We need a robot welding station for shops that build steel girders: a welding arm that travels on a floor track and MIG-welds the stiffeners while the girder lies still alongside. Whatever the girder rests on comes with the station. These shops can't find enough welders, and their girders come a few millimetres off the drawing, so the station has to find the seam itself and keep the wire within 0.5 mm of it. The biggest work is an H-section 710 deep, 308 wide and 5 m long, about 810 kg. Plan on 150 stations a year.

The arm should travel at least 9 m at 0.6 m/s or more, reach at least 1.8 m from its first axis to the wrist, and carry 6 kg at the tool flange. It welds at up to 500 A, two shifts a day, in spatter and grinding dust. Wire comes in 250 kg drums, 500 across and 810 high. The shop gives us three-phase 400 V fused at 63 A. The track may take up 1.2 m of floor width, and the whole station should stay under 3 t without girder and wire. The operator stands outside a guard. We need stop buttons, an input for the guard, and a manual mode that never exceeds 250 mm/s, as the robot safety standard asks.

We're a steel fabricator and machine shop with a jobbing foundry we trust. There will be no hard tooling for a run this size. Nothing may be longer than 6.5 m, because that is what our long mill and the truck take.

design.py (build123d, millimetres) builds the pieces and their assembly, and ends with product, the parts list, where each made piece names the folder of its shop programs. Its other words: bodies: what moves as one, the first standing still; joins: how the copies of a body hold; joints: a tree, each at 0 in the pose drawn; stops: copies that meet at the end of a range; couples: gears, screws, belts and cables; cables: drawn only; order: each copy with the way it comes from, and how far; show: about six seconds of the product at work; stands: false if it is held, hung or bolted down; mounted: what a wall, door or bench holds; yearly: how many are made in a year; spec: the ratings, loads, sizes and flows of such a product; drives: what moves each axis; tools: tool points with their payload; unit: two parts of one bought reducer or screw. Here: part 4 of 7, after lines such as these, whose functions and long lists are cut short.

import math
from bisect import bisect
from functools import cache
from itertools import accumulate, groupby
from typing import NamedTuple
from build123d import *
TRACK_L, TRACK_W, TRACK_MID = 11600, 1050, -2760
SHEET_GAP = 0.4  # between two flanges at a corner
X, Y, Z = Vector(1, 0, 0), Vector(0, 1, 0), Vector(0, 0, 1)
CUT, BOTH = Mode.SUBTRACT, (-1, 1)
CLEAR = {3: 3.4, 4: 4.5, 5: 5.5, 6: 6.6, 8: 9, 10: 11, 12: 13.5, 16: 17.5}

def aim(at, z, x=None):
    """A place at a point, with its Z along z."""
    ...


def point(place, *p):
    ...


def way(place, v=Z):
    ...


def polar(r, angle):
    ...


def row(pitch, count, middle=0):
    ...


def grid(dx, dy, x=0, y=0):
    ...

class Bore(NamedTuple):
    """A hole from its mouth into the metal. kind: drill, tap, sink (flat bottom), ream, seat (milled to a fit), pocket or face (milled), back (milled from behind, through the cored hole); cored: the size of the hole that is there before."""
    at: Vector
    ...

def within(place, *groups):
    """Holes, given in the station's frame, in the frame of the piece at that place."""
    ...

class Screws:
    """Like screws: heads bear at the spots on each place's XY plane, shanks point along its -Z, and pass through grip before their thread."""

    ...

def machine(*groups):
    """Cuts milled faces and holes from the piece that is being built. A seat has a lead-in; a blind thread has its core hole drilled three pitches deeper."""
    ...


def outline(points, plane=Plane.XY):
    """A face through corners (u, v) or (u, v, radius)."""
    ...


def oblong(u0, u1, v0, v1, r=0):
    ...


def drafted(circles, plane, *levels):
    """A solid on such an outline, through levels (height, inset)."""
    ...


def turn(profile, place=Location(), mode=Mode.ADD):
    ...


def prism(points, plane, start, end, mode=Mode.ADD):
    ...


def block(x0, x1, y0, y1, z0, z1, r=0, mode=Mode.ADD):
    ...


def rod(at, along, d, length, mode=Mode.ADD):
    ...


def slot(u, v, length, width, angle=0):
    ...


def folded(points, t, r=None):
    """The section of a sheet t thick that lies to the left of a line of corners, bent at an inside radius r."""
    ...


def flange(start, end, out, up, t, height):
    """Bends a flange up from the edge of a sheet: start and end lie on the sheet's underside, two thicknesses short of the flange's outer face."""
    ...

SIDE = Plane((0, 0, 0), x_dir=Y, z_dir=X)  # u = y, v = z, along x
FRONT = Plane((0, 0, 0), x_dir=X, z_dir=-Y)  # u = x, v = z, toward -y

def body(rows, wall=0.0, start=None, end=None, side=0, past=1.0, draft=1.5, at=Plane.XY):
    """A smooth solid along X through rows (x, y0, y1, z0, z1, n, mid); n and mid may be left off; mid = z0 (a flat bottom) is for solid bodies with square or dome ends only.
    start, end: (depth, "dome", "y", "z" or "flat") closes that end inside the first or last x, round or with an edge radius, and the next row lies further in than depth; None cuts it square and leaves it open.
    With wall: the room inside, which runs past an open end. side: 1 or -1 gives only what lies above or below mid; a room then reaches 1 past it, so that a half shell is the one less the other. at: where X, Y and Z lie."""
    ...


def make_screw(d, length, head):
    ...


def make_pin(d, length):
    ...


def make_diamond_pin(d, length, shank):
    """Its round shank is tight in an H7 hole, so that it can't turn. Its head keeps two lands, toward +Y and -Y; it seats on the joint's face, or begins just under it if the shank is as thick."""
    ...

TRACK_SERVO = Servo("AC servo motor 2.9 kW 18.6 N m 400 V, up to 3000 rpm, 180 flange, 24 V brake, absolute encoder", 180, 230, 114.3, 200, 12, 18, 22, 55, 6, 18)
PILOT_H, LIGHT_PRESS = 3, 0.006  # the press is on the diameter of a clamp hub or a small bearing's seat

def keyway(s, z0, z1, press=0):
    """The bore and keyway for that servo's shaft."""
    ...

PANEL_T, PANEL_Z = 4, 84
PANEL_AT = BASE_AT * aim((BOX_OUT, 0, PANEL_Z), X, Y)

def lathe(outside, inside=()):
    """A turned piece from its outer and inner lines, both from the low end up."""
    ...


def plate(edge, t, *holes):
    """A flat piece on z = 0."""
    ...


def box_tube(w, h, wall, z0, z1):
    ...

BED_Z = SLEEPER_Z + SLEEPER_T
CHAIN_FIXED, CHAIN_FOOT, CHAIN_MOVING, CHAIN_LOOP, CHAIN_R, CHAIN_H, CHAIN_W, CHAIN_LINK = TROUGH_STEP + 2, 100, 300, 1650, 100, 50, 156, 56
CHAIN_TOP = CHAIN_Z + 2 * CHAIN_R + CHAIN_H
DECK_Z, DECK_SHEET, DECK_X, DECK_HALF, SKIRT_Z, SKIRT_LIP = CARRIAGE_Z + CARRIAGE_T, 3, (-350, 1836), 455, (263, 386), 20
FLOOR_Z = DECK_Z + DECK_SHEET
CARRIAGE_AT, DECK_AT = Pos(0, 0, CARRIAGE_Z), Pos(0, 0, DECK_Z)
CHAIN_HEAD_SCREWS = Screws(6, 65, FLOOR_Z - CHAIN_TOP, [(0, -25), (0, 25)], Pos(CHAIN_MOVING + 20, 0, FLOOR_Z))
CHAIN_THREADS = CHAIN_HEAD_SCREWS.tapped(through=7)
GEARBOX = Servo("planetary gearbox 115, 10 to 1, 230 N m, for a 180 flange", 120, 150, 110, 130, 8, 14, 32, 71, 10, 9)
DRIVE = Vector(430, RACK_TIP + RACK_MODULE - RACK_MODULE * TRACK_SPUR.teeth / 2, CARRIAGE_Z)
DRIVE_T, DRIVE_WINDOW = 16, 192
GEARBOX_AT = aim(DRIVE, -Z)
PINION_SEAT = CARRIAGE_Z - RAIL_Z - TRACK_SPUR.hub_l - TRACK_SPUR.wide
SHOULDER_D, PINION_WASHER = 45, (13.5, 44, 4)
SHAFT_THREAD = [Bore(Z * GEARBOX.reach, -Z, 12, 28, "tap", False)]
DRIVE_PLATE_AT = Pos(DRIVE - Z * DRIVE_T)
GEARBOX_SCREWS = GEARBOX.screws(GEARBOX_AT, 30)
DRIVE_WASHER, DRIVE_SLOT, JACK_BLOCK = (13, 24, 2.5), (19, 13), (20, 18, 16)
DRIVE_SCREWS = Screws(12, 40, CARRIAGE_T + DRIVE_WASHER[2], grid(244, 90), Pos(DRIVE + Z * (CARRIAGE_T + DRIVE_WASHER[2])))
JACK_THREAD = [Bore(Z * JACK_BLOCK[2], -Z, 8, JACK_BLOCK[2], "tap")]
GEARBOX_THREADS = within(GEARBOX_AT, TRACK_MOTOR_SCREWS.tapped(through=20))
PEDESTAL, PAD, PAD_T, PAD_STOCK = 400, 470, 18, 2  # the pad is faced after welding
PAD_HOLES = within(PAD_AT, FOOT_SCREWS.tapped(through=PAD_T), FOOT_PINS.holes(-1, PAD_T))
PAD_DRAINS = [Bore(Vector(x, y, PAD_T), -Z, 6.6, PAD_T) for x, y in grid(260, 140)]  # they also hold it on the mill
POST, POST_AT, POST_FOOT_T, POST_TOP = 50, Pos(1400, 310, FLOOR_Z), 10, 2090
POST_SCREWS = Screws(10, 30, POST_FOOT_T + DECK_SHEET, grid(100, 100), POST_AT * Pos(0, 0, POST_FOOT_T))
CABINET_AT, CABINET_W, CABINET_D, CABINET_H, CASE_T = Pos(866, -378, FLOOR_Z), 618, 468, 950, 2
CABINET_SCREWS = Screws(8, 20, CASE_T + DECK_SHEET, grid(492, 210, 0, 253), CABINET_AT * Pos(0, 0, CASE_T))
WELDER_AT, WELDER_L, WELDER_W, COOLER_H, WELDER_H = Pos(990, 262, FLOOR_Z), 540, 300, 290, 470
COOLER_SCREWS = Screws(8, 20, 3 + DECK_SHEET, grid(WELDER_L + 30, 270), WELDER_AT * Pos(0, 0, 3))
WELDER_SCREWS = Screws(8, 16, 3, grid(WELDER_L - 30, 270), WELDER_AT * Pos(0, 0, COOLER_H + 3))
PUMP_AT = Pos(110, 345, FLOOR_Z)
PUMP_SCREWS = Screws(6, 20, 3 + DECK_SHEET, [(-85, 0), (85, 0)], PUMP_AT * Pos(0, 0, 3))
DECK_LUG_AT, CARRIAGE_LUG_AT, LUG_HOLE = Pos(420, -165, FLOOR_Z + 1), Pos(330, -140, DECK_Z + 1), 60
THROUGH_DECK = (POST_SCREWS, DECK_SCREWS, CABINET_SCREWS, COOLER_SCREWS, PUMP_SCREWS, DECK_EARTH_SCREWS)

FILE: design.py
def make_chain_head():
    with BuildPart() as head:
        block(CHAIN_MOVING, CHAIN_MOVING + 40, 8.2 - CHAIN_W / 2, CHAIN_W / 2 - 8.2, CHAIN_TOP - 7, CHAIN_TOP)
        machine(CHAIN_THREADS)
    return head.part


DRIVE_PLATE_HOLES = within(DRIVE_PLATE_AT, GEARBOX_SCREWS.tapped(DRIVE_T), DRIVE_SCREWS.tapped(DRIVE_T))


def make_drive_plate():
    """It also shuts the carriage's window over the pinion."""
    return plate(oblong(-144, 144, -104, 104, 10), DRIVE_T, [Bore(Z * DRIVE_T, -Z, GEARBOX.pilot + 0.4, DRIVE_T)], DRIVE_PLATE_HOLES)


def make_jack_block():
    w, h, t = JACK_BLOCK
    return plate(oblong(-w / 2, w / 2, -h / 2, h / 2), t, JACK_THREAD)


def make_gearbox_case():
    g, h = GEARBOX, TRACK_SERVO.square / 2
    with BuildPart() as case:
        block(-g.square / 2, g.square / 2, -g.square / 2, g.square / 2, -g.ear, 0, 12)
        turn([(0, 20 - g.length), (56, 20 - g.length), (56, -g.ear), (g.pilot / 2, -g.ear), (g.pilot / 2, 10), (0, 10)])
        block(-h, h, -h, h, -g.length, 20 - g.length, 24)
        turn([(0, -g.length), (TRACK_SERVO.pilot / 2, -g.length), (TRACK_SERVO.pilot / 2, 4 - g.length), (22.3, 4 - g.length), (22.3, -80), (45.3, -80), (45.3, -29.7), (SHOULDER_D / 2 + 0.1, -29.7), (SHOULDER_D / 2 + 0.1, 10), (0, 10)], mode=CUT)
        machine(GEARBOX_THREADS, within(GEARBOX_AT, GEARBOX_SCREWS.clear()), [Bore(Vector(u, v, -g.length), Z, 14, 20) for u, v in GEARBOX_SCREWS.spots])  # a key passes through the adapter
    return case.part


def make_gearbox_output():
    g = GEARBOX
    with BuildPart() as output:
        turn([(0, -79.7), (45, -79.7), (45, -30), (SHOULDER_D / 2, -30), (SHOULDER_D / 2, PINION_SEAT), (g.shaft / 2, PINION_SEAT), (g.shaft / 2, g.reach - 1), (g.shaft / 2 - 1, g.reach), (0, g.reach)])
        block(0, g.key_top, -g.key / 2, g.key / 2, PINION_SEAT + 3, g.reach - 3)
        machine(SHAFT_THREAD)
    return output.part


def make_gearbox_input():
    with BuildPart() as hub:
        rod((0, 0, 5), Z, 44, GEARBOX.length - 85)
        keyway(TRACK_SERVO, 5, TRACK_SERVO.reach + 1, LIGHT_PRESS)
    return hub.part


def make_arm_pad():
    return plate(oblong(-PAD / 2, PAD / 2, -PAD / 2, PAD / 2, 15), PAD_T, [Bore(Z * PAD_T, -Z, 260, PAD_T)], PAD_DRAINS, PAD_HOLES)


# ---------------------------------------------------------------- deck
SKIRTS_AT = [Pos(sum(DECK_X) / 2, s * DECK_HALF, 0) * Rot(0, 0, 90 + 90 * s) for s in BOTH]
DECK_ENDS_AT = [aim((x, 0, 0), X * s, Y * s) for x, s in zip(DECK_X, (1, -1))]


def make_deck():
    with BuildPart() as deck:
        prism(oblong(DECK_X[0] + DECK_SHEET, DECK_X[1] - DECK_SHEET, DECK_SHEET - DECK_HALF, DECK_HALF - DECK_SHEET), Plane.XY, 0, DECK_SHEET)
        for window in (oblong(-PAD / 2 - 3, PAD / 2 + 3, -PAD / 2 - 3, PAD / 2 + 3, 10), oblong(PAD / 2 - 10, 292, -90, 80, 14),
                       oblong(DRIVE.X - 142, DRIVE.X + 142, DRIVE.Y - DRIVE_WINDOW / 2, DRIVE.Y + DRIVE_WINDOW / 2, 12)):
            prism(window, Plane.XY, 0, DECK_SHEET, CUT)
        machine([Bore(Vector(p.position.X, p.position.Y, DECK_SHEET), -Z, CLEAR[s.d], DECK_SHEET) for s in (*THROUGH_DECK, CHAIN_HEAD_SCREWS) for p in s.places],
                within(DECK_AT, [Bore(point(CARRIAGE_LUG_AT, 0, 0, -1), Z, LUG_HOLE, DECK_SHEET)]))
    return deck.part


def make_skirt():
    half = (DECK_X[1] - DECK_X[0]) / 2
    with BuildPart() as skirt:
        prism(folded([(SKIRT_LIP, SKIRT_Z[1]), (0, SKIRT_Z[1]), (0, SKIRT_Z[0]), (SKIRT_LIP, SKIRT_Z[0])], DECK_SHEET), SIDE, -half, half)
    return skirt.part


def make_deck_end():
    half, notch = DECK_HALF - SKIRT_LIP, (320, 296, 331)
    return plate([(-half, notch[2]), (-notch[0], notch[2]), (-notch[0], notch[1]), (notch[0], notch[1]), (notch[0], notch[2]), (half, notch[2]), (half, SKIRT_Z[1]), (-half, SKIRT_Z[1])], DECK_SHEET)


# ---------------------------------------------------------------- wire drum, post and balancer
DRUM_AT, DRUM_D, DRUM_H, HOOD_H, OUTLET_H = Pos(1550, -150, FLOOR_Z), 500, 810, 310, 96
RING_R, RING_T, RING_H, RING_SPLIT, RING_GAP, RING_SLOT = 254, 2, 154, -39, 3, (130, 30)
RING_SLOTS = [(a, z) for a in (60, 120) for z in (56, 116)]
RINGS_AT = [DRUM_AT * Rot(0, 0, RING_SPLIT + a) for a in (0, 180)]
DRUM = ([(DRUM_D / 2, 0), (DRUM_D / 2, DRUM_H)], [(0, 0), (0, 6), (150, 6), (150, 640), (245, 640), (245, DRUM_H)])  # with its coil of wire
DRUM_BAND = ([(252, DRUM_H - 32), (254, DRUM_H - 26), (254, DRUM_H - 14), (252, DRUM_H - 12), (254, DRUM_H - 10), (254, DRUM_H + 2), (250, DRUM_H + 4)], [(DRUM_D / 2, DRUM_H - 32), (DRUM_D / 2, DRUM_H), (243, DRUM_H), (243, DRUM_H + 4)])
HOOD = ([(249, DRUM_H + 4), (21, DRUM_H + 4 + HOOD_H)], [(246.5, DRUM_H + 4), (18.5, DRUM_H + 4 + HOOD_H)])
OUTLET = ([(21, DRUM_H + 4 + HOOD_H), (21, DRUM_H + HOOD_H + OUTLET_H)], [(6.5, DRUM_H + 4 + HOOD_H), (6.5, DRUM_H + HOOD_H + OUTLET_H)])


def make_hood_band():
    """It is slit at the back, where a lever draws it tight round the drum and lies down past centre"""
    back, r = Rot(0, 0, RING_SPLIT + 180), DRUM_D / 2
    with BuildPart() as band:
        lathe(*DRUM_BAND)
        prism(oblong(r - 10, r + 10, -2, 2), Plane(back), DRUM_H - 32, DRUM_H + 4, CUT)
        prism([(r + 2, -30), (r + 14, -24, 4), (r + 14, 24, 20), (r - 14, 124), (r - 17, 123), (r + 8, 22), (r + 2, 22)], Plane(back), DRUM_H - 24, DRUM_H - 4)
    return band.part


def make_drum_ring():
    """Half of the rolled ring round the drum's foot."""
    half = math.degrees((RING_SLOT[0] - RING_SLOT[1]) / 2 / RING_R)
    with BuildPart() as part:
        revolve(Rot(0, 0, RING_GAP / 2) * outline(oblong(RING_R, RING_R + RING_T, 0, RING_H), Plane.XZ), Axis.Z, 180 - RING_GAP)
        for a, z in RING_SLOTS:
            revolve(Rot(0, 0, a - half) * outline(oblong(RING_R - 5, RING_R + 9, z - RING_SLOT[1] / 2, z + RING_SLOT[1] / 2), Plane.XZ), Axis.Z, 2 * half, mode=CUT)
            for s in BOTH:
                rod((*polar(RING_R - 5, a + s * half), z), Vector(*polar(1, a + s * half)), RING_SLOT[1], 14, CUT)
    return part.part


CAP_T, JIB, JIB_Z, JIB_L, JIB_TAIL, BALANCER_OUT = 5, 40, 2125, 612, 26, 532
POST_TUBE, JIB_TUBE = (POST, POST, 3, POST_TOP - FLOOR_Z - POST_FOOT_T), (JIB, JIB, 3, JIB_L)
CAP_AT = POST_AT * Pos(0, 0, POST_TOP - FLOOR_Z)
PIVOT_AT = CAP_AT * Pos(0, 0, CAP_T)
PIVOT_D, PIVOT_UP = 25, JIB_Z - POST_TOP - CAP_T
PIVOT = ([(18, 0), (18, PIVOT_UP), (PIVOT_D / 2 - 0.05, PIVOT_UP), (PIVOT_D / 2 - 0.05, PIVOT_UP + JIB - 1), (PIVOT_D / 2 - 1, PIVOT_UP + JIB)],)
JIB_AT = POST_AT * aim((0, JIB_TAIL, JIB_Z + JIB / 2 - FLOOR_Z), -Y, X)
BALANCER_AT = POST_AT * Pos(0, -BALANCER_OUT, JIB_Z - FLOOR_Z)
BALANCER_SCREWS = Screws(8, 55, JIB, [(0, 0)], BALANCER_AT * Pos(0, 0, JIB), head="ISO7380")
JIB_HOLES = within(JIB_AT, BALANCER_SCREWS.clear()) + [Bore(Vector(0, JIB / 2, JIB_TAIL), -Y, PIVOT_D, JIB, "ream")]
JIB_CAPS_AT = [JIB_AT, JIB_AT * aim(Z * JIB_L, -Z)]
BALANCER_THREADS = within(BALANCER_AT, BALANCER_SCREWS.tapped())


def make_post_foot():
    return plate(oblong(-68, 68, -68, 68, 10), POST_FOOT_T, [Bore(Vector(x, y, POST_FOOT_T), -Z, CLEAR[10], POST_FOOT_T) for x, y in (*POST_SCREWS.spots, (0, 0))])


def make_post_cap():
    return plate(oblong(-48, 48, -48, 48, 5), CAP_T)


def make_jib_cap():
    half = JIB / 2 - JIB_TUBE[2] + 0.02
    with BuildPart() as cap:
        block(-JIB / 2, JIB / 2, -JIB / 2, JIB / 2, -2, 0, 2 * JIB_TUBE[2])
        block(-half, half, -half, half, 0, 10, JIB_TUBE[2])
        block(2 - half, half - 2, 2 - half, half - 2, 0, 10, 1, CUT)
    return cap.part


def make_balancer():
    with BuildPart() as reel:
        turn([(0, -26), (56, -26, 8), (72, -10, 5), (72, 10, 5), (56, 26, 8), (8, 26), (8, 23), (0, 23)], aim((0, 0, -102), X))
        block(-10, 10, -14, 14, -36, 0, 3)
        for a in (15, 135, 255):  # the case's screw lugs
            rod((-10, polar(72, a)[0], polar(72, a)[1] - 102), X, 14, 20)
        rod((0, 14, -168), -Z, 14, 14)
        machine(BALANCER_THREADS)
    return reel.part


def make_balancer_hook():
    with BuildPart() as hook:
        rod((0, 14, -182), -Z, 8, 6)
        with Locations(Pos(0, 14, -203) * Rot(0, 90, 0)):
            Torus(16, 3)
    return hook.part


# ---------------------------------------------------------------- torch cleaner
STAND_X, STAND_Y, STAND_TOP, CLEANER_TILT, CLEANER_POST = (-160, 250), (-428, -244), 622, 23, (60, 80, 3, 205)
CLEANER_FOOT = Pos(-85, -340, STAND_TOP) * Rot(0, -CLEANER_TILT, 0)
CLEANER_PLATE_AT, CLEANER_PLATE_T = CLEANER_FOOT * Pos(0, 0, CLEANER_POST[3]), 6
CLEANER_AT = CLEANER_PLATE_AT * Pos(0, 0, CLEANER_PLATE_T)
CLEANER_SCREWS = Screws(8, 20, CLEANER_PLATE_T, [(72, 70), (72, -24), (8, 70)], CLEANER_PLATE_AT * aim((0, 0, 0), -Z))
TRAY_SCREWS = Screws(6, 16, CLEANER_PLATE_T, [(-128, -80), (-128, 20)], CLEANER_AT)
CLEANER_THREADS, TRAY_THREADS = within(CLEANER_AT, CLEANER_SCREWS.tapped()), within(CLEANER_PLATE_AT, TRAY_SCREWS.tapped())
# The post passes through the stand's top, and is welded to it and to the deck; air and the valve's lead go up inside it
CLEANER_LEG = (STAND_TOP - FLOOR_Z) / math.cos(math.radians(CLEANER_TILT))
CLEANER_PORT = [Bore(Vector(CLEANER_POST[0] / 2, 0, 125), -X, 32, CLEANER_POST[2]), Bore(Vector(0, CLEANER_POST[1] / 2, -150), -Y, 30, CLEANER_POST[2])]
# The hollow reamer, 14 by 9, enters the nozzle's 15 mouth and passes over the 8 contact tip; its flutes are left out
REAMER_AT, REAMER = (-66, -25, 180), [(0, 0), (9, 0), (9, 32), (7, 34), (7, 69), (6, 70), (4.5, 70), (4.5, 36), (0, 36)]
STAND_WEB_AT = aim((0, STAND_Y[0] + DECK_SHEET, 0), -Y, X)


def make_cleaner_stand():
    lean, (x, y, _) = math.radians(CLEANER_TILT), CLEANER_FOOT.position
    long, wide = CLEANER_POST[0] / 2 / math.cos(lean) + 0.1, CLEANER_POST[1] / 2 + 0.1
    with BuildPart() as stand:
        prism(folded([(STAND_X[1], FLOOR_Z), (STAND_X[1], STAND_TOP), (STAND_X[0], STAND_TOP), (STAND_X[0], FLOOR_Z)], DECK_SHEET), FRONT, -STAND_Y[1], -STAND_Y[0])
        block(x - long, x + long + DECK_SHEET * math.tan(lean), y - wide, y + wide, STAND_TOP - DECK_SHEET, STAND_TOP, 5, CUT)
    return stand.part


def make_stand_web():
    """It closes the stand's front, and keeps it from swaying along the track."""
    (x0, x1), t = STAND_X, DECK_SHEET
    return plate([(x0 + t, FLOOR_Z), (x1 - t, FLOOR_Z), (x1 - t, STAND_TOP - t, t), (x0 + t, STAND_TOP - t, t)], t)


def make_cleaner_post():
    w, h, wall, length = CLEANER_POST
    with BuildPart() as post:
        box_tube(w, h, wall, -CLEANER_LEG - w, length)
        split(bisect_by=Plane(Pos(0, 0, -CLEANER_LEG) * Rot(0, CLEANER_TILT, 0)), keep=Keep.TOP)
        machine(CLEANER_PORT)
    return post.part


def make_cleaner_plate():
    return plate(oblong(-140, 104, -100, 70, 6), CLEANER_PLATE_T, within(CLEANER_PLATE_AT, CLEANER_SCREWS.clear(), TRAY_SCREWS.clear()), [Bore(Z * CLEANER_PLATE_T, -Z, 30, CLEANER_PLATE_T)])


def make_cleaner():
    with BuildPart() as cleaner:
        block(-16, 93, -95, 52, 0, 305, 3)
        block(-112, -16, -80, 30, 20, 180, 4)  # reamer motor
        block(-40, 46, -130, -95, 24, 190, 6)  # valve block
        rod((-10, -112, 190), Z, 26, 22)
        rod((40, -95, 205), -Y, 14, 3)  # the cover's screw head
        turn(REAMER, Pos(*REAMER_AT))
        machine(CLEANER_THREADS)
    return cleaner.part


def make_cleaner_clamp():
    with BuildPart() as clamp:
        block(-116, -16, -96, 36, 252, 302, 3)
        rod((*REAMER_AT[:2], 252), Z, 26, 50, CUT)  # takes the nozzle
        block(-132, -112, -86, -30, 40, 252, 3)  # spray bottle
        rod((-100, -96, 268), -Y, 24, 22)
    return clamp.part


def make_spatter_tray():
    with BuildPart() as tray:
        prism([(-36, 0), (-36, -130), (-150, -104), (-226, -10), (-142, -10), (-142, 0)], FRONT, -34, 94)
        prism([(-39, 0), (-39, -126), (-116, -108), (-116, 0)], FRONT, -31, 91, CUT)
        machine(TRAY_THREADS)
    return tray.part


# ---------------------------------------------------------------- welding set and oil pump, behind the cabinet
COOLER_THREADS = within(WELDER_AT, WELDER_SCREWS.tapped())


def make_cooler():
    half, wide = WELDER_L / 2, WELDER_W / 2
    with BuildPart() as cooler:
        block(-half - 30, half + 30, -wide, wide, 0, 3, 6)
        block(-half, half, -wide, wide, 3, COOLER_H, 8)
        add([Pos(x, wide - 3, 60) * Solid.make_box(10, 3, 170) for x in row(24, 16)], mode=CUT)
        machine(within(WELDER_AT, COOLER_SCREWS.clear(depth=3)), COOLER_THREADS)
    return cooler.part

def make_welder():
    half, wide, top = WELDER_L / 2 - 30, WELDER_W / 2, COOLER_H + WELDER_H
    with BuildPart() as welder:
        block(-half - 30, half + 30, -wide, wide, COOLER_H, COOLER_H + 3, 6)
        prism([(-wide, COOLER_H + 3), (wide, COOLER_H + 3), (wide, top, 30), (-wide, top, 30)], SIDE, -half, half)
        prism([(20, top), (90, top + 80, 90), (half + 50, top + 80, 70), (half + 50, top - 30), (half - 10, top - 30), (half - 10, top), (half + 24, top), (half + 24, top + 54, 46), (104, top + 54, 70), (56, top)], FRONT, -16, 16)  # handle
        add([Pos(x, wide - 3, COOLER_H + 70) * Solid.make_box(10, 3, 260) for x in row(24, 14)], mode=CUT)
        for y in (-80, 0, 80):  # mains, electrode and return sockets
            rod((-half, y, COOLER_H + 110), -X, 36, 14)
        machine(within(WELDER_AT, WELDER_SCREWS.clear()))
    return welder.part


def make_oil_pump():
    with BuildPart() as pump:
        block(-100, 100, -50, 50, 0, 3, 6)
        block(-70, 70, -50, 50, 3, 130, 12)
        block(-60, 30, -40, 40, 130, 190, 6)
        rod((50, 0, 130), Z, 30, 16)
        machine(within(PUMP_AT, PUMP_SCREWS.clear(depth=3)))
    return pump.part


# ================================================================ the control cabinet
RETURN, SILL, DOOR_D, DOOR_LOW = 22, 70, 22, 52
DOOR_AT = CABINET_AT * aim((0, -DOOR_D, (CABINET_H + DOOR_LOW) / 2), Y, X)
LOCK_Z = (291, 765)
LOCKS_AT = [CABINET_AT * aim((-251, -DOOR_D, z), -Y, -X) for z in LOCK_Z]
ISOLATOR_AT, LAMP_AT, DOOR_STOP_AT = [CABINET_AT * aim((x, -DOOR_D, z), -Y, X) for x, z in ((-14, 668), (125, 888), (223, 888))]
HINGE_OFF, HINGE_H, DOOR_SWING = 8, 44, 120
HINGES_AT = [CABINET_AT * Pos(CABINET_W / 2 + HINGE_OFF, -DOOR_D, z - HINGE_H / 2) for z in row(307, 3, 532)]
HINGE_FACES = [at * aim((2, DOOR_D + 17, HINGE_H / 2), X) for at in HINGES_AT]
HINGE_SCREWS = Screws(5, 20, HINGE_OFF + 2 + CASE_T, [(0, -11), (0, 11)], *HINGE_FACES, head="ISO7380")
HINGE_PLATE = (18, 48, 6)  # a tapped plate is welded inside the wall behind each hinge
HINGE_PLATES_AT = [at * Pos(0, 0, -HINGE_SCREWS.grip - HINGE_PLATE[2]) for at in HINGE_FACES]
HINGE_THREADS = within(HINGE_PLATES_AT[0], HINGE_SCREWS.tapped(HINGE_PLATE[2], sets=1))
# Two sunk screws pass through the handle's plate and the door into the main switch, so that neither can turn
HANDLE_T, HANDLE_SINK = 14, 6
ISOLATOR_SCREWS = Screws(4, 16, HANDLE_T - HANDLE_SINK + CASE_T, [(0, -32), (0, 32)], ISOLATOR_AT * Pos(0, 0, HANDLE_T - HANDLE_SINK))
ISOLATOR_THREADS = within(ISOLATOR_AT, ISOLATOR_SCREWS.tapped())
TOWER_AT = CABINET_AT * Pos(236, 91, CABINET_H)
CABINET_EYES_AT = [CABINET_AT * Pos(s * 272, CABINET_D / 2 + s * 197, CABINET_H) for s in BOTH]
CABINET_NUTS_AT = [at * aim((0, 0, -CASE_T), -Z) for at in CABINET_EYES_AT]
PANEL_HOLE, LOCK_D, LOCK_FLATS, LOCK_PLAY, GROMMET_HOLE = 22.3, 19, 16, 0.2, 32
# In the wall toward the arm: air goes in through a filter at the fan and out through another under the top; a frame seals and grips each cable; a box lets the brakes go without mains
FILTERS_AT, FILTER_HOLE, FILTER_HALF, FILTER_H, FILTER_T = [CABINET_AT * aim((-CABINET_W / 2, 150, z), -X) for z in (200, 820)], 114, 74, 22, 2
FAN_AT = FILTERS_AT[0] * aim((0, 0, -CASE_T), -Z)
FAN_SCREWS = Screws(4, 12, FILTER_T + CASE_T, grid(105, 105), *[at * Pos(0, 0, FILTER_T) for at in FILTERS_AT], head="ISO7380")
FILTER_NUTS_AT = [at * aim((0, 0, -FAN_SCREWS.grip), -Z) for at in FAN_SCREWS.some(1)]
ENTRY_AT, ENTRY_W, ENTRY_H, ENTRY_T, ENTRY_RIM, ENTRY_PITCH = CABINET_AT * aim((-CABINET_W / 2, 290, 250), -X, Y), 70, 330, 14, 11, 36
ENTRY_ROWS = ({"power J1 to J3": 22}, {"power J4 to J6": 16, "encoders": 16}, {"camera": 12, "arc": 7, "base earth": 6}, {"track power": 12, "track encoder": 7, "pump": 5}, {"deck earth": 8, "welder": 18, "welder earth": 8},
              {"cleaner": 5, "data": 8, "safety": 10}, {"L1": 10, "L2": 10, "L3": 10}, {"carriage earth": 8, "N": 10, "PE": 10})  # from the top down, with each cable's diameter
ENTRY = {name: Bore(Vector(u, v, ENTRY_T), -Z, d, ENTRY_T) for cables, v in zip(ENTRY_ROWS, row(ENTRY_PITCH, len(ENTRY_ROWS))) for (name, d), u in zip(cables.items(), row(44 / len(cables), len(cables)))}
ENTRY_SCREWS = Screws(5, 25, ENTRY_T + CASE_T, grid(ENTRY_W - 18, ENTRY_H - 14), ENTRY_AT * Pos(0, 0, ENTRY_T))
ENTRY_NUTS_AT = [at * aim((0, 0, -ENTRY_SCREWS.grip), -Z) for at in ENTRY_SCREWS.places]
RELEASE_AT = CABINET_AT * aim((-CABINET_W / 2, 330, 620), -X, Y)
RELEASE_SCREWS = Screws(4, 10, CASE_T, grid(90, 140), RELEASE_AT * aim((0, 0, -CASE_T), -Z))
RELEASE_THREADS = within(RELEASE_AT, RELEASE_SCREWS.tapped())
FAN_GUARD_AT, FAN_GUARD_T = FAN_AT * Pos(0, 0, 38), 2
FAN_GUARD_SCREWS = Screws(4, 10, FAN_GUARD_T, FAN_SCREWS.spots, FAN_GUARD_AT * Pos(0, 0, FAN_GUARD_T), head="ISO7380")
FAN_THREADS = within(FAN_AT, FAN_SCREWS.tapped(through=12, sets=1), FAN_GUARD_SCREWS.tapped(through=12))


def through(place, d, t):
    return [Bore(place.position, -way(place), d, t)]


def lock_hole(place):
    """The double-D, 19 by 16, in which a cam lock's case can't turn"""
    with BuildSketch(Plane(place)) as hole:
        Circle((LOCK_D + LOCK_PLAY) / 2)
        Rectangle(2 * LOCK_D, LOCK_FLATS + LOCK_PLAY, mode=Mode.INTERSECT)
    extrude(hole.sketch, CASE_T, dir=-way(place), mode=CUT)


def make_cabinet_shell():
    w = CABINET_W / 2
    with BuildPart() as shell:
        prism(folded([(w - RETURN, 0), (w, 0), (w, CABINET_D), (-w, CABINET_D), (-w, 0), (RETURN - w, 0)], CASE_T), Plane.XY, 0, CABINET_H - CASE_T)
        prism(oblong(ENTRY_RIM - ENTRY_W / 2, ENTRY_W / 2 - ENTRY_RIM, 15 - ENTRY_H / 2, ENTRY_H / 2 - 15, 3), Plane(CABINET_AT.inverse() * ENTRY_AT), -CASE_T, 0, CUT)
        machine(within(CABINET_AT, HINGE_SCREWS.clear(), FAN_SCREWS.clear(), ENTRY_SCREWS.clear(), RELEASE_SCREWS.clear(), through(RELEASE_AT, 20, CASE_T), *[through(at, FILTER_HOLE, CASE_T) for at in FILTERS_AT]))
    return shell.part


def make_cabinet_floor():
    w, t = CABINET_W / 2, CASE_T
    with BuildPart() as floor:
        prism([(t - w, 2 * t), (w - t, 2 * t), (w - t, CABINET_D - t, 3), (t - w, CABINET_D - t, 3)], Plane.XY, 0, t)
        flange((RETURN + SHEET_GAP - w, 2 * t, 0), (w - RETURN - SHEET_GAP, 2 * t, 0), -Y, Z, t, SILL)
        machine(within(CABINET_AT, CABINET_SCREWS.clear()))
    return floor.part


def make_cabinet_top():
    w, t = CABINET_W / 2, CASE_T
    with BuildPart() as top:
        prism([(-w, 2 * t), (w, 2 * t), (w, CABINET_D, 2 * t), (-w, CABINET_D, 2 * t)], Plane.XY, CABINET_H - t, CABINET_H)
        flange((RETURN + SHEET_GAP - w, 2 * t, CABINET_H), (w - RETURN - SHEET_GAP, 2 * t, CABINET_H), -Y, -Z, t, 18)
        machine(within(CABINET_AT, through(TOWER_AT, PANEL_HOLE, t), *[through(at, CLEAR[10], t) for at in CABINET_EYES_AT]))
    return top.part


def tray(w, h):
    """A door: its outside lies on z = 0, four flanges stand up from it."""
    u, v = w / 2 - 2 * CASE_T, h / 2 - 2 * CASE_T
    block(-u, u, -v, v, 0, CASE_T)
    for s in BOTH:
        flange((s * u, 1 - v, 0), (s * u, v - 1, 0), X * s, Z, CASE_T, DOOR_D)
        flange((1 - u, s * v, 0), (u - 1, s * v, 0), Y * s, Z, CASE_T, DOOR_D)


def make_cabinet_door():
    with BuildPart() as door:
        tray(CABINET_W, CABINET_H - DOOR_LOW)
        machine(within(DOOR_AT, *[through(at, PANEL_HOLE, CASE_T) for at in (ISOLATOR_AT, LAMP_AT, DOOR_STOP_AT)], ISOLATOR_SCREWS.clear()))
        for at in LOCKS_AT:
            lock_hole(DOOR_AT.inverse() * at)
    return door.part


def make_door_seal():
    """It is stuck into the door; the cabinet's front presses its bulb in by a quarter."""
    u, v = CABINET_W / 2 - 2 * CASE_T, (CABINET_H - DOOR_LOW) / 2 - 2 * CASE_T
    with BuildPart() as seal:
        block(-u, u, -v, v, CASE_T, DOOR_D + 1.5, 8)
        block(6 - u, u - 6, 6 - v, v - 6, CASE_T, DOOR_D + 1.5, 2, CUT)
    return seal.part


def make_filter_frame():
    inner = FILTER_HALF - FILTER_T
    with BuildPart() as frame:
        block(-FILTER_HALF, FILTER_HALF, -FILTER_HALF, FILTER_HALF, 0, FILTER_H - 4, 6)
        block(-inner, inner, -inner, inner, FILTER_T, FILTER_H, 4, CUT)
        machine([Bore(Z * FILTER_T, -Z, FILTER_HOLE, FILTER_T)], within(FILTERS_AT[0], FAN_SCREWS.clear(sets=1)))
    return frame.part


def make_filter_mat():
    inner = FILTER_HALF - FILTER_T
    with BuildPart() as mat:
        block(-inner, inner, -inner, inner, FILTER_T + 3, FILTER_H - 4, 4)
    return mat.part


def make_filter_grille():
    """It clips on the frame; its louvres are drawn as slots"""
    with BuildPart() as grille:
        block(-FILTER_HALF, FILTER_HALF, -FILTER_HALF, FILTER_HALF, FILTER_H - 4, FILTER_H, 6)
        for v in row(13, 10):
            block(-64, 64, v - 4.5, v + 4.5, FILTER_H - 4, FILTER_H, 2, CUT)
    return grille.part


def make_cable_entry():
    """Frame and inserts are drawn as one"""
    return plate(oblong(-ENTRY_W / 2, ENTRY_W / 2, -ENTRY_H / 2, ENTRY_H / 2, 5), ENTRY_T, ENTRY.values(), within(ENTRY_AT, ENTRY_SCREWS.clear()))


def make_brake_release():
    with BuildPart() as box:
        block(-55, 55, -80, 80, 0, 56, 6)
        for v in row(20, 7):  # a button for each axis
            rod((0, v, 56), Z, 12, 4)
        machine(RELEASE_THREADS)
    return box.part


def make_hinge_pin_leaf():
    """The pin's head is riveted over the door's leaf, so that the door can't be lifted; it swings as far as the lug."""
    stop = Rot(0, 0, 180 + DOOR_SWING)
    with BuildPart() as leaf:
        block(-HINGE_OFF, 2, DOOR_D + 4, DOOR_D + 30, 0, HINGE_H, 1)
        block(-6, 2, 0, DOOR_D + 6, 0, HINGE_H / 2)
        rod((0, 0, 0), Z, 14, HINGE_H / 2)
        turn([(0, 0), (3, 0), (3, HINGE_H + 0.2), (5, HINGE_H + 0.2), (5, HINGE_H + 1.7, 1), (0, HINGE_H + 1.7)])
        add([stop * Solid.make_box(15, 4, 6), stop * Pos(10, 0, 0) * Solid.make_box(5, 4, HINGE_H)])
        machine(within(HINGES_AT[0], HINGE_SCREWS.clear(sets=1)))
    return leaf.part


def make_hinge_plate():
    w, h, t = HINGE_PLATE
    return plate(oblong(-w / 2, w / 2, -h / 2, h / 2, 2), t, HINGE_THREADS)


def make_hinge_door_leaf():
    with BuildPart() as leaf:
        rod((0, 0, HINGE_H / 2), Z, 14, HINGE_H / 2)
        block(-HINGE_OFF, 0, 0, 16, HINGE_H / 2, HINGE_H)
        block(-HINGE_OFF - 14, -HINGE_OFF + 2, -3, 0, HINGE_H / 2, HINGE_H)
        rod((0, 0, HINGE_H / 2), Z, 6.1, HINGE_H / 2, CUT)
    return leaf.part


# Units in a panel: its outside lies on z = 0
LOCK_CAM = DOOR_D + CASE_T
LOCK_BEZEL = ([(14, 0), (14, 3), (12, 6)], [(LOCK_D / 2, 0), (LOCK_D / 2, 6)])
LOCK_CASE = ([(14, 2 - LOCK_CAM), (14, -CASE_T), (LOCK_D / 2, -CASE_T), (LOCK_D / 2, 6)], [(6.05, 2 - LOCK_CAM), (6.05, 6)])
STEM = [(11, -14), (11, 0)]
STOP_HEAD = ([*STEM, (11, 1), (14.5, 1), (14.5, 20), (20, 20), (20, 36, 3), (14, 39)],)
STOP_COLLAR = ([(30, 0), (30, 1)], [(11.1, 0), (11.1, 1)])
LAMP = ([*STEM, (14.5, 0), (14.5, 9, 4), (8, 14)],)
GUARD_SOCKET = ([*STEM, (14, 0), (14, 3), (10, 3), (10, 16)],)
TOWER_LENSES = row(52, 3, 252)
TOWER_FOOT = ([*STEM, (36, 0), (36, 8), (24, 10), (24, 56), (13, 60), (13, 90), (24, 160, 80), (24, TOWER_LENSES[0] - 26)], [(5, -14), (5, 40), (0, 40), (0, TOWER_LENSES[0] - 26)])
TOWER_LENS = ([(24, -26), (24, 26)],)
TOWER_CAP = ([(24, TOWER_LENSES[-1] + 26), (24, TOWER_LENSES[-1] + 48, 5), (18, TOWER_LENSES[-1] + 50)],)
PANEL_NUT = ([(15, -CASE_T - 7), (15, -CASE_T)], [(11, -CASE_T - 7), (11, -CASE_T)])
GROMMET = ([(16, -CASE_T - 3), (17, -CASE_T), (GROMMET_HOLE / 2, -CASE_T), (GROMMET_HOLE / 2, 0), (20, 0), (20, 3)], [(13, -CASE_T - 3), (13, 3)])


def make_lock_case():
    with BuildPart() as case:
        lathe(*LOCK_CASE)
        for s in BOTH:
            block(-LOCK_D, LOCK_D, s * LOCK_FLATS / 2, s * LOCK_D, -CASE_T, 6, mode=CUT)
    return case.part


def make_lock_plug():
    with BuildPart() as plug:
        rod((0, 0, -LOCK_CAM - 2), Z, 12, LOCK_CAM + 8)
        add(drafted([(0, 0, 8), (38, 0, 8)], Plane.XY, (-LOCK_CAM - 3, 0), (-LOCK_CAM - 2, 0), (-LOCK_CAM, 5)))  # the cam's bevel draws the door onto its seal
        block(-1, 1, -4, 4, 0, 6, mode=CUT)
    return plug.part


def make_switch_block(w, h, deep):
    """The contacts behind a panel, with the ring that draws the head's stem tight."""
    with BuildPart() as contacts:
        lathe(*PANEL_NUT)
        block(-w / 2, w / 2, -h / 2, h / 2, -deep, -CASE_T - 7, 3)
        rod((0, 0, -18), Z, 22, 18, CUT)
    return contacts.part


def make_isolator():
    with BuildPart() as switch:
        block(-35, 35, -40, 40, -75, -CASE_T, 3)
        rod((0, 0, -18), Z, PANEL_HOLE, 18, CUT)
        machine(ISOLATOR_THREADS)
    return switch.part


def make_isolator_handle():
    with BuildPart() as handle:
        lathe(STEM)
        prism([(-36, -46, 3), (36, -46, 3), (36, 46, 3), (-8, 46, 3), (-8, 2), (-36, 2, 3)], Plane.XY, 0, HANDLE_T)
        block(8, 30, -42, 42, HANDLE_T, 26, 4)
        block(-36, -6, 44, 72, 0, 4, 2)  # padlock hasp
        block(-12, 0, 30, 50, 0, 4)
        machine(within(ISOLATOR_AT, ISOLATOR_SCREWS.clear(HANDLE_SINK)))
    return handle.part


def make_fan():
    with BuildPart() as fan:
        block(-60, 60, -60, 60, 0, 38, 6)
        Hole(57)
        rod((0, 0, 2), Z, 54, 34)
        add([Rot(0, 0, 72 * k) * Pos(20, 0, 19) * Rot(40, 0, 0) * Solid.make_box(38, 1.5, 30, Plane((0, 0, -15))) for k in range(5)])  # the rotor is drawn with its frame
        machine(FAN_THREADS)
    return fan.part


def make_fan_guard():
    with BuildPart() as guard:
        for a in (45, 135):
            prism(slot(0, 0, 158, 9, a), Plane.XY, 0, FAN_GUARD_T)
        for r in row(9, 6, 34):
            turn(oblong(r - 1, r + 1, 0, FAN_GUARD_T))
        machine(within(FAN_GUARD_AT, FAN_GUARD_SCREWS.clear()))
    return guard.part


# ---------------------------------------------------------------- inside the cabinet
CHASSIS_W, CHASSIS_Z, CHASSIS_T, BOSS_L, EAR, EAR_T = 560, (74, 926), 4, 18, 14, 2  # the mounting plate is wired on the bench, and goes in through the door
CHASSIS_Y = CABINET_D - CASE_T - BOSS_L - CHASSIS_T
CHASSIS_SCREWS = Screws(8, 16, CHASSIS_T, grid(520, 820, 0, sum(CHASSIS_Z) / 2), CABINET_AT * aim((0, CHASSIS_Y, 0), -Y, X))
BOSSES_AT = [at * Pos(0, 0, -CHASSIS_T - BOSS_L) for at in CHASSIS_SCREWS.places]


class Unit(NamedTuple):
    """A unit on the mounting plate: its back lies on z = 0, with an ear above and below. at: each copy's middle, across and up."""
    name: str
    w: float
    h: float
    deep: float
    kg: float
    at: tuple

    @property
    def places(self):
        return [CABINET_AT * aim((x, CHASSIS_Y, z), -Y, X) for x, z in self.at]

    @property
    def ears(self):
        return [(0, s * (self.h + EAR) / 2) for s in BOTH]

    def front(self, k=0, v=-0.3):
        return point(self.places[k], 0, v * self.h, self.deep)


UNITS = {
    "Large drive": Unit("servo drive 3 kW, 3 x 400 V, 12 A, 30 A peak, safe torque off, brake output, 24 V control supply", 90, 250, 230, 3.6, [(x, 760) for x in row(102, 3, -126)]),
    "Elbow drive": Unit("servo drive 1 kW, 230 V, 7.6 A, 23 A peak, safe torque off, brake output, 24 V control supply", 55, 170, 173, 1.3, [(62, 760)]),
    "Wrist drive": Unit("servo drive 400 W, 230 V, 2.8 A, 10 A peak, safe torque off, brake output, 24 V control supply", 40, 170, 150, 0.8, [(x, 760) for x in row(52, 3, 176)]),
    "Controller": Unit("robot motion controller 24 V 30 W, EtherCAT, 16 inputs, 16 outputs", 150, 150, 80, 1.6, [(-196, 490)]),
    "Power supply": Unit("power supply 230 V to 24 V 20 A, 480 W", 86, 125, 130, 1.5, [(-62, 490)]),
    "Safety relay": Unit("configurable safety relay 24 V, PL e, 20 inputs for stops, guard, mode key, enabling switch and monitored reset, instant and delayed outputs", 45, 100, 115, 0.3, [(22, 490)]),
    "Breaker": Unit("circuit breaker 3 x 400 V 25 A", 54, 90, 75, 0.4, [(-240, 270)]),
    "Line filter": Unit("line filter 3 x 400 V 30 A with neutral", 70, 170, 85, 1.4, [(-150, 270)]),
    "Contactor": Unit("contactor 3 x 400 V 25 A, coil 24 V, mirror contact", 45, 85, 100, 0.5, [(x, 270) for x in row(56, 2, -30)]),
    "Branch breaker": Unit("circuit breaker 230 V 16 A, two poles", 36, 90, 75, 0.25, [(x, 270) for x in row(46, 2, 80)]),
    "Fuse block": Unit("fuse block 24 V, ten ways, 2 A to 6 A", 40, 90, 110, 0.2, [(154, 270)]),
    "Braking resistor": Unit("braking resistor 50 ohm 500 W in an aluminium case, with thermal switch", 60, 180, 30, 0.7, [(220, 270)]),
    "Terminal row": Unit("terminal blocks 400 V 32 A, 60 way with earth terminals, on a carrier", 400, 50, 50, 0.9, [(40, 116)]),
    "Signal row": Unit("terminal blocks 24 V 10 A, 48 way, on a carrier", 250, 40, 45, 0.45, [(40, 371)]),
    "Mains terminal": Unit("terminal blocks 400 V 76 A, 16 mm2, three phases, neutral and an earth bar of seven ways, with a cover", 60, 50, 55, 0.2, [(-195, 116)]),
    "Track battery": Unit("encoder battery box 3.6 V with a primary lithium cell, diode and fuse", 40, 40, 30, 0.05, [(-240, 365)])}
UNIT_SCREWS = Screws(4, 6, EAR_T, [(0, 0)], *[at * Pos(*ear, EAR_T) for u in UNITS.values() for at in u.places for ear in u.ears])
BOARD_W, BOARD_H, BOARD_T, BOARD_UP, BOARD_SPOTS = 170, 100, 1.6, 10, grid(160, 90)
BOARD_CHANNELS, BOARD_PLUG_V, BOARD_INLET = row(18, 7), 40, (-70, -30)
BOARD_AT = CABINET_AT * aim((150, CHASSIS_Y - BOARD_UP, 490), -Y, X)
SPACERS_AT = [BOARD_AT * Pos(u, v, -BOARD_UP) for u, v in BOARD_SPOTS]
BOARD_SCREWS = Screws(3, 16, BOARD_T + BOARD_UP, BOARD_SPOTS, BOARD_AT * Pos(0, 0, BOARD_T))
# Earth studs, masked against the paint, on the mounting plate, the door, the arm's connector panel, the bed and the cabinet's shell
STUDS_AT = [CABINET_AT * aim((-245, CHASSIS_Y, 116), -Y, Z), DOOR_AT * Pos(200, 340, CASE_T) * Rot(0, 0, 180), PANEL_AT * Pos(92, 20, PANEL_T) * Rot(0, 0, -90), Pos(TRACK_MID - 70, 170, BED_Z) * Rot(0, 0, 180),
            CABINET_AT * aim((CABINET_W / 2 - CASE_T, 300, 150), -X, -Y)]
EARTH_NUTS_AT = [at * Pos(0, 0, 2) for at in STUDS_AT]
LUGS_AT, WELD_STUD = [*EARTH_NUTS_AT, DECK_LUG_AT, CARRIAGE_LUG_AT], ([(7, 0), (7, 1), (3, 1), (3, 11.5), (2.5, 12)],)
# Two clips on weld studs, one on the cabinet's floor and one on its door, hold the door's loom
CLIP_STUDS_AT = [CABINET_AT * aim((60, 84, CASE_T), Z, Y), CABINET_AT * aim((188, CASE_T - DOOR_D, 520), Y, X)]
DOOR_CLIPS_AT = [at * Pos(0, 0, 1) for at in CLIP_STUDS_AT]
CHASSIS_THREADS = within(CABINET_AT, *[s.tapped(through=CHASSIS_T) for s in (UNIT_SCREWS, BOARD_SCREWS)])


def make_chassis():
    with BuildPart() as chassis:
        prism(oblong(-CHASSIS_W / 2, CHASSIS_W / 2, *CHASSIS_Z, 3), FRONT, -CHASSIS_Y - CHASSIS_T, -CHASSIS_Y)
        machine(within(CABINET_AT, CHASSIS_SCREWS.clear()), CHASSIS_THREADS)
    return chassis.part


def make_unit(u):
    w, h = u.w / 2, u.h / 2
    with BuildPart() as unit:
        block(-w, w, -h - EAR, h + EAR, 0, EAR_T, 3)
        block(-w, w, -h, h, EAR_T, u.deep - 10, 2)
        for s in BOTH:  # plugs and terminals
            block(3 - w, w - 3, s * 0.2 * h, s * 0.9 * h, u.deep - 10, u.deep)
        if u.deep > 120:
            add([Pos(4 - w, s * h - 3, z) * Solid.make_box(u.w - 8, 6, 4) for s in BOTH for z in range(14, u.deep - 24, 12)], mode=CUT)  # vents
        machine([Bore(Vector(*ear, EAR_T), -Z, CLEAR[UNIT_SCREWS.d], EAR_T) for ear in u.ears])
    return unit.part


def make_brake_board():
    return plate(oblong(-BOARD_W / 2, BOARD_W / 2, -BOARD_H / 2, BOARD_H / 2), BOARD_T, [Bore(Vector(u, v, BOARD_T), -Z, 3.2, BOARD_T) for u, v in BOARD_SPOTS])


def make_earth_lug():
    with BuildPart() as lug:
        prism(slot(6, 0, 24, 12), Plane.XY, -1, 0)
        rod((12, 0, 2), X, 6, 10)
        Hole(3.2)
    return lug.part


# ================================================================ the console
CONSOLE_AT, CONSOLE_W, CONSOLE_D, CONSOLE_H = Pos(3253, -745, 0), 632, 275, 750
DESK_OUT, DESK_LOW, DESK_NOSE, TOE_OUT, TOE_Z = 235, 689, (22, 17), 210, (20, 45)
DESK = [(CONSOLE_D, CONSOLE_H), (DESK_NOSE[0] - DESK_OUT, CONSOLE_H), (-DESK_OUT, CONSOLE_H - DESK_NOSE[1]), (-DESK_OUT, DESK_LOW)]
TOE = [(0, DESK_LOW), (0, TOE_Z[1]), (-TOE_OUT, TOE_Z[0]), (-TOE_OUT, 0)]
CONSOLE_IN = CONSOLE_W / 2 - CASE_T
BUTTON_SIDE_AT, CONSOLE_SIDE_AT = [CONSOLE_AT * aim((x, 0, 0), X, Y) for x in (-CONSOLE_W / 2, CONSOLE_IN)]
HATCH_W, HATCH_Z, HATCH_GAP, PIVOT_IN = 584, (60, 660), 3, 9
HATCH_AT = CONSOLE_AT * aim((0, 0, sum(HATCH_Z) / 2), Y, X)
HATCH_LOCK_AT = CONSOLE_AT * aim((-246, 0, 372), -Y, -X)
HATCH_PIVOTS_AT = [CONSOLE_AT * aim((HATCH_W / 2 - PIVOT_IN - 1, PIVOT_IN + 2, z), Z * s, X) for z, s in zip(HATCH_Z, (1, -1))]
KEEPER_AT = CONSOLE_AT * Pos(0, 0, 369)
DESK_AT = CONSOLE_AT * Pos(0, 0, CONSOLE_H)
DESK_STOP_AT, DESK_GROMMET_AT, KEYBOARD_AT, MOUSE_AT = DESK_AT * Pos(268, 185, 0), DESK_AT * Pos(130, 205, 0), DESK_AT * Pos(-50, 5, 0), DESK_AT * Pos(160, -5, 0)
MONITOR_AT, MONITOR_W, MONITOR_H, MONITOR_LEAN = DESK_AT * Pos(0, 225, 0), 535, 322, 12
SCREEN = Pos(0, 0, 20) * Rot(90 - MONITOR_LEAN, 0, 0)
DESK_GROMMET = ([(29.8, -12), (29.8, 0), (33, 0), (33, 2)], [(27.5, -12), (27.5, -1), (12, -1), (12, 2)])
COMPUTER_AT = CONSOLE_AT * Pos(0, 150, CASE_T)
SERVICE_AT, SERVICE_W = CONSOLE_AT * aim((0, CONSOLE_D, 370), Y, X), 520  # a cover at the back
SERVICE_SCREWS = Screws(4, 8, 2 * CASE_T, grid(SERVICE_W + 20, SERVICE_W + 20), SERVICE_AT * Pos(0, 0, CASE_T), head="ISO7380")
WELD_NUTS_AT = [at * aim((0, 0, -SERVICE_SCREWS.grip), -Z) for at in SERVICE_SCREWS.places]
CONSOLE_GROMMET_AT = CONSOLE_AT * aim((-250, CONSOLE_D, 50), Y)
GUARD_SOCKET_AT = CONSOLE_AT * aim((-200, CONSOLE_D, 50), Y)  # for the cell's gate or light curtain
# At the operator's left hand, in the desk's cheek: drives on, reset, and the key for automatic or manual. Below them the pendant and its socket, and inside a box of terminals
DRIVE_ON_AT, RESET_AT, MODE_KEY_AT = [CONSOLE_AT * aim((-CONSOLE_W / 2, y, (DESK_LOW + CONSOLE_H) / 2), -X) for y in row(50, 3, -130)]
PENDANT_AT, PENDANT_SOCKET_AT, JUNCTION_AT = [CONSOLE_AT * aim((-CONSOLE_W / 2, y, z), -X) for y, z in ((180, 560), (200, 300), (110, 380))]
PENDANT, JUNCTION, KEY_NOTCH = (90, 200, 40), (120, 70, 40), (3.2, 24.1)  # the notch is that of IEC 60947-5-1
JUNCTION_SCREWS = Screws(4, 10, CASE_T, [(-45, 0), (45, 0)], JUNCTION_AT, head="ISO7380")
JUNCTION_THREADS = within(JUNCTION_AT, JUNCTION_SCREWS.tapped())
CONSOLE_EDGE = [(CONSOLE_D, 0), *DESK, *TOE]


def make_console_side():
    return plate(CONSOLE_EDGE, CASE_T)


def make_button_side():
    with BuildPart() as side:
        prism(CONSOLE_EDGE, Plane.XY, 0, CASE_T)
        machine(within(BUTTON_SIDE_AT, *[through(at, PANEL_HOLE, CASE_T) for at in (DRIVE_ON_AT, RESET_AT, MODE_KEY_AT, PENDANT_SOCKET_AT)], JUNCTION_SCREWS.clear()))
        prism(oblong(-KEY_NOTCH[0] / 2, KEY_NOTCH[0] / 2, PANEL_HOLE / 2 - KEY_NOTCH[1], 0), Plane(BUTTON_SIDE_AT.inverse() * MODE_KEY_AT), -CASE_T, 0, CUT)
    return side.part


def make_mode_key():
    with BuildPart() as head:
        lathe([*STEM, (14.5, 0), (14.5, 6, 2), (9, 7), (9, 12)])
        block(-1.5, 1.5, -12.8, 0, -CASE_T, 0)  # the nose that keeps it from turning
        prism([(-4, 12), (4, 12), (11, 20, 3), (11, 36, 6), (-11, 36, 6), (-11, 20, 3)], SIDE, -1, 1)  # the key is drawn with its switch
    return head.part


def make_pendant():
    w, h, t = PENDANT
    with BuildPart() as pendant:
        block(-w / 2, w / 2, -h / 2, h / 2, 0, t, 14)
        turn([(0, t), (9, t), (9, t + 8), (16, t + 8), (16, t + 18, 3), (0, t + 18)], Pos(0, -70, 0))  # stop button
        block(w / 2, w / 2 + 5, -10, 50, 12, 30, 2)  # enabling switch
        add([Pos(u - 9, v - 6, t) * Solid.make_box(18, 12, 1.5) for u in row(30, 2) for v in row(17, 7, 20)])  # two jog keys for each axis
        rod((0, h / 2, t / 2), Y, 16, 20)
    return pendant.part


def make_junction():
    w, h, t = JUNCTION
    with BuildPart() as box:
        block(-w / 2, w / 2, -h / 2, h / 2, -CASE_T - t, -CASE_T, 4)
        machine(JUNCTION_THREADS)
    return box.part


def make_console_top():
    with BuildPart() as top:
        prism(folded(DESK, CASE_T), SIDE, -CONSOLE_IN, CONSOLE_IN)
        machine(within(CONSOLE_AT, through(DESK_STOP_AT, PANEL_HOLE, CASE_T), through(DESK_GROMMET_AT, 60, CASE_T)))
    return top.part


def make_console_front():
    w = HATCH_W / 2 + HATCH_GAP
    with BuildPart() as front:
        prism(folded([(CASE_T - DESK_OUT, DESK_LOW), *TOE], CASE_T), SIDE, -CONSOLE_IN, CONSOLE_IN)
        prism(oblong(-w, w, HATCH_Z[0] - HATCH_GAP, HATCH_Z[1] + HATCH_GAP, 2), FRONT, -CASE_T, 0, CUT)
    return front.part


def make_console_back():
    with BuildPart() as back:
        prism(folded([(CASE_T - TOE_OUT, 0), (CONSOLE_D, 0), (CONSOLE_D, CONSOLE_H - CASE_T)], CASE_T), SIDE, -CONSOLE_IN, CONSOLE_IN)
        prism(oblong(-SERVICE_W / 2, SERVICE_W / 2, -SERVICE_W / 2, SERVICE_W / 2, 10), Plane(CONSOLE_AT.inverse() * SERVICE_AT), -CASE_T, 0, CUT)
        machine(within(CONSOLE_AT, through(CONSOLE_GROMMET_AT, GROMMET_HOLE, CASE_T), through(GUARD_SOCKET_AT, PANEL_HOLE, CASE_T), SERVICE_SCREWS.clear()))
    return back.part


def make_service_cover():
    half = SERVICE_W / 2 + 20
    return plate(oblong(-half, half, -half, half, 5), CASE_T, within(SERVICE_AT, SERVICE_SCREWS.clear()))


def make_console_door():
    with BuildPart() as door:
        tray(HATCH_W, HATCH_Z[1] - HATCH_Z[0])
        add([Pos(u - 2, v, 0) * Solid.make_box(4, 32, CASE_T) for u in row(9, 44) for v in (170, 218)], mode=CUT)
        lock_hole(HATCH_AT.inverse() * HATCH_LOCK_AT)
        machine(within(HATCH_AT, [Bore(at.position, way(at), 6.2, CASE_T) for at in HATCH_PIVOTS_AT]))
    return door.part


def make_door_pivot(side):
    """A pin on a block that is welded behind the front, above or below the door."""
    with BuildPart() as pivot:
        block(-14, 14, side * -PIVOT_IN, side * 8, -12, -HATCH_GAP)
        turn([(0, -HATCH_GAP), (5, -HATCH_GAP), (5, -0.5 * (side < 0)), (3, -0.5 * (side < 0)), (3, 7), (2, 8), (0, 8)])
    return pivot.part


def make_keeper():
    """The door shuts against its finger, and the lock's cam goes behind it."""
    edge, tip = -HATCH_W / 2 - HATCH_GAP - 1, 16 - HATCH_W / 2
    return plate([(-CONSOLE_IN, CASE_T), (edge, CASE_T), (edge, DOOR_D), (tip, DOOR_D), (tip, LOCK_CAM), (edge, LOCK_CAM), (edge, LOCK_CAM + 10), (-CONSOLE_IN, LOCK_CAM + 10)], CASE_T)


def make_lock_plate():
    with BuildPart() as part:
        block(-13, 13, -33, 33, 0, 6, 3)
        Hole(LOCK_D / 2)
    return part.part


def make_monitor():
    with BuildPart() as monitor:
        add(SCREEN * Pos(0, 0, -12) * Solid.extrude(outline(oblong(-MONITOR_W / 2, MONITOR_W / 2, 0, MONITOR_H, 4)), Z * 12))
        add(SCREEN * Pos(0, 0, -1) * Solid.extrude(outline(oblong(5 - MONITOR_W / 2, MONITOR_W / 2 - 5, 7, MONITOR_H - 5)), Z), mode=CUT)
        block(-85, 65, -36, 46, 0, 4, 6)
        prism([(24, 4), (40, 4), (48, 150), (36, 150)], SIDE, -30, 30)
    return monitor.part


def make_screen():
    with BuildPart() as screen:
        prism(oblong(5 - MONITOR_W / 2, MONITOR_W / 2 - 5, 7, MONITOR_H - 5), Plane(SCREEN), -1, 0)
    return screen.part


def make_keyboard():
    with BuildPart() as keyboard:
        block(-160, 160, -64, 64, 0, 14, 8)
        add([Pos(x - 8, y - 8, 14) * Solid.make_box(16, 16, 5) for x in row(19, 16) for y in row(19, 6)])
    return keyboard.part


def make_mouse():
    with BuildPart() as mouse:
        add(body([(-58, -27, 27, -20, 20, 2.4, 0), (-20, -31, 31, -34, 34, 2.4, 0), (15, -33, 33, -38, 38, 2.4, 0), (58, -29, 29, -24, 24, 2.4, 0)], start=(22, "dome"), end=(30, "dome"), at=Plane((0, 0, 0), x_dir=-Y, z_dir=Z)))
        split(bisect_by=Plane.XY, keep=Keep.TOP)
        rod((-3, 30, 24), X, 20, 6)
    return mouse.part


def make_computer():
    with BuildPart() as computer:
        block(-150, 150, -100, 100, 0, 80, 4)
        add([Pos(x, -100, 80) * Solid.make_box(3, 200, 16) for x in row(14, 20)])
    return computer.part


# ================================================================ trestles, and the girder that lies on them
TRESTLE_L, TRESTLE_W, TRESTLE_H, TRESTLE_T, TRESTLE_FLANGE = 1562, 200, 497, 10, 12
TRESTLE_HORN, TRESTLE_END = (610, 60), (TRESTLE_H, 3)  # height and corner radius
TRESTLES_AT = [Pos(x, -1418, 0) for x in (1275, -1020)]
TRESTLE_FLANGES_AT = [at * Pos(0, 0, TRESTLE_H - TRESTLE_FLANGE) for at in TRESTLES_AT]
TRESTLE_ANCHORS = [Bore(Vector(-55, y, TRESTLE_FLANGE), -Z, 18, TRESTLE_FLANGE) for y in row(680, 3)]  # for M16 floor anchors, behind the web
TRESTLE_WEBS_AT = [at * aim((-TRESTLE_T / 2, 0, 0), X, Y) for at in TRESTLES_AT]
TRESTLE_ENDS_AT = {s: [at * aim((0, s * TRESTLE_L / 2, 0), Y * s, X * -s) for at in TRESTLES_AT] for s in BOTH}
GIRDER_AT, GIRDER_H, GIRDER_W, GIRDER_L, GIRDER_WEB, GIRDER_FLANGE, GIRDER_RIBS = Pos(-505, -1400, TRESTLE_H), 710, 308, 5000, 14, 16, (2148, 433, -1282)


def make_trestle_flange(*holes):
    return plate(oblong(-TRESTLE_W / 2, TRESTLE_W / 2, -TRESTLE_L / 2, TRESTLE_L / 2), TRESTLE_FLANGE, *holes)


def make_trestle_web():
    with BuildPart() as web:
        block(-TRESTLE_L / 2, TRESTLE_L / 2, TRESTLE_FLANGE, TRESTLE_H - TRESTLE_FLANGE, 0, TRESTLE_T)
        for s in BOTH:
            prism(slot(s * 520, TRESTLE_H / 2, 185, 85), Plane.XY, 0, TRESTLE_T, CUT)
    return web.part


def make_trestle_end(height, r):
    return plate([(-TRESTLE_W / 2, 0), (TRESTLE_W / 2, 0), (TRESTLE_W / 2, height, r), (-TRESTLE_W / 2, height, r)], TRESTLE_T)


WORK_CLAMP_AT = GIRDER_AT * aim((300 - GIRDER_L / 2, GIRDER_H / 2, GIRDER_W / 2), Y)  # the welding return
WORK_CLAMP = ([(45, 0), (45, 18, 4), (16, 24), (16, 60, 3), (10, 60)],)


def make_girder():
    h, inner, low, high = GIRDER_H / 2, GIRDER_H / 2 - GIRDER_FLANGE, (GIRDER_W - GIRDER_WEB) / 2, (GIRDER_W + GIRDER_WEB) / 2
    half = [(inner, low, 28), (inner, 0), (h, 0), (h, GIRDER_W), (inner, GIRDER_W), (inner, high, 28)]
    with BuildPart() as girder:
        prism(half + [(-u, *rest) for u, *rest in half[::-1]], SIDE, -GIRDER_L / 2, GIRDER_L / 2)
        for x in GIRDER_RIBS:
            block(x - 5, x + 5, -inner, inner, high, GIRDER_W)
    return girder.part

# ================================================================ the station
def placed(piece, places):
    return [at * piece for at in places]


def screwed(screws):
    return placed(make_screw(screws.d, screws.length, screws.head), screws.places)


def pinned(pins):
    return placed(make_diamond_pin(pins.d, pins.length, pins.shank) if pins.diamond else make_pin(pins.d, pins.length), pins.places)


def reducer_holes(at, case, output, pins, drive, *more):
    """The holes of a reducer's case, output and input."""
    return within(at, case.clear()), within(at, output.tapped(), pins.holes(-1), more), within(at, drive)
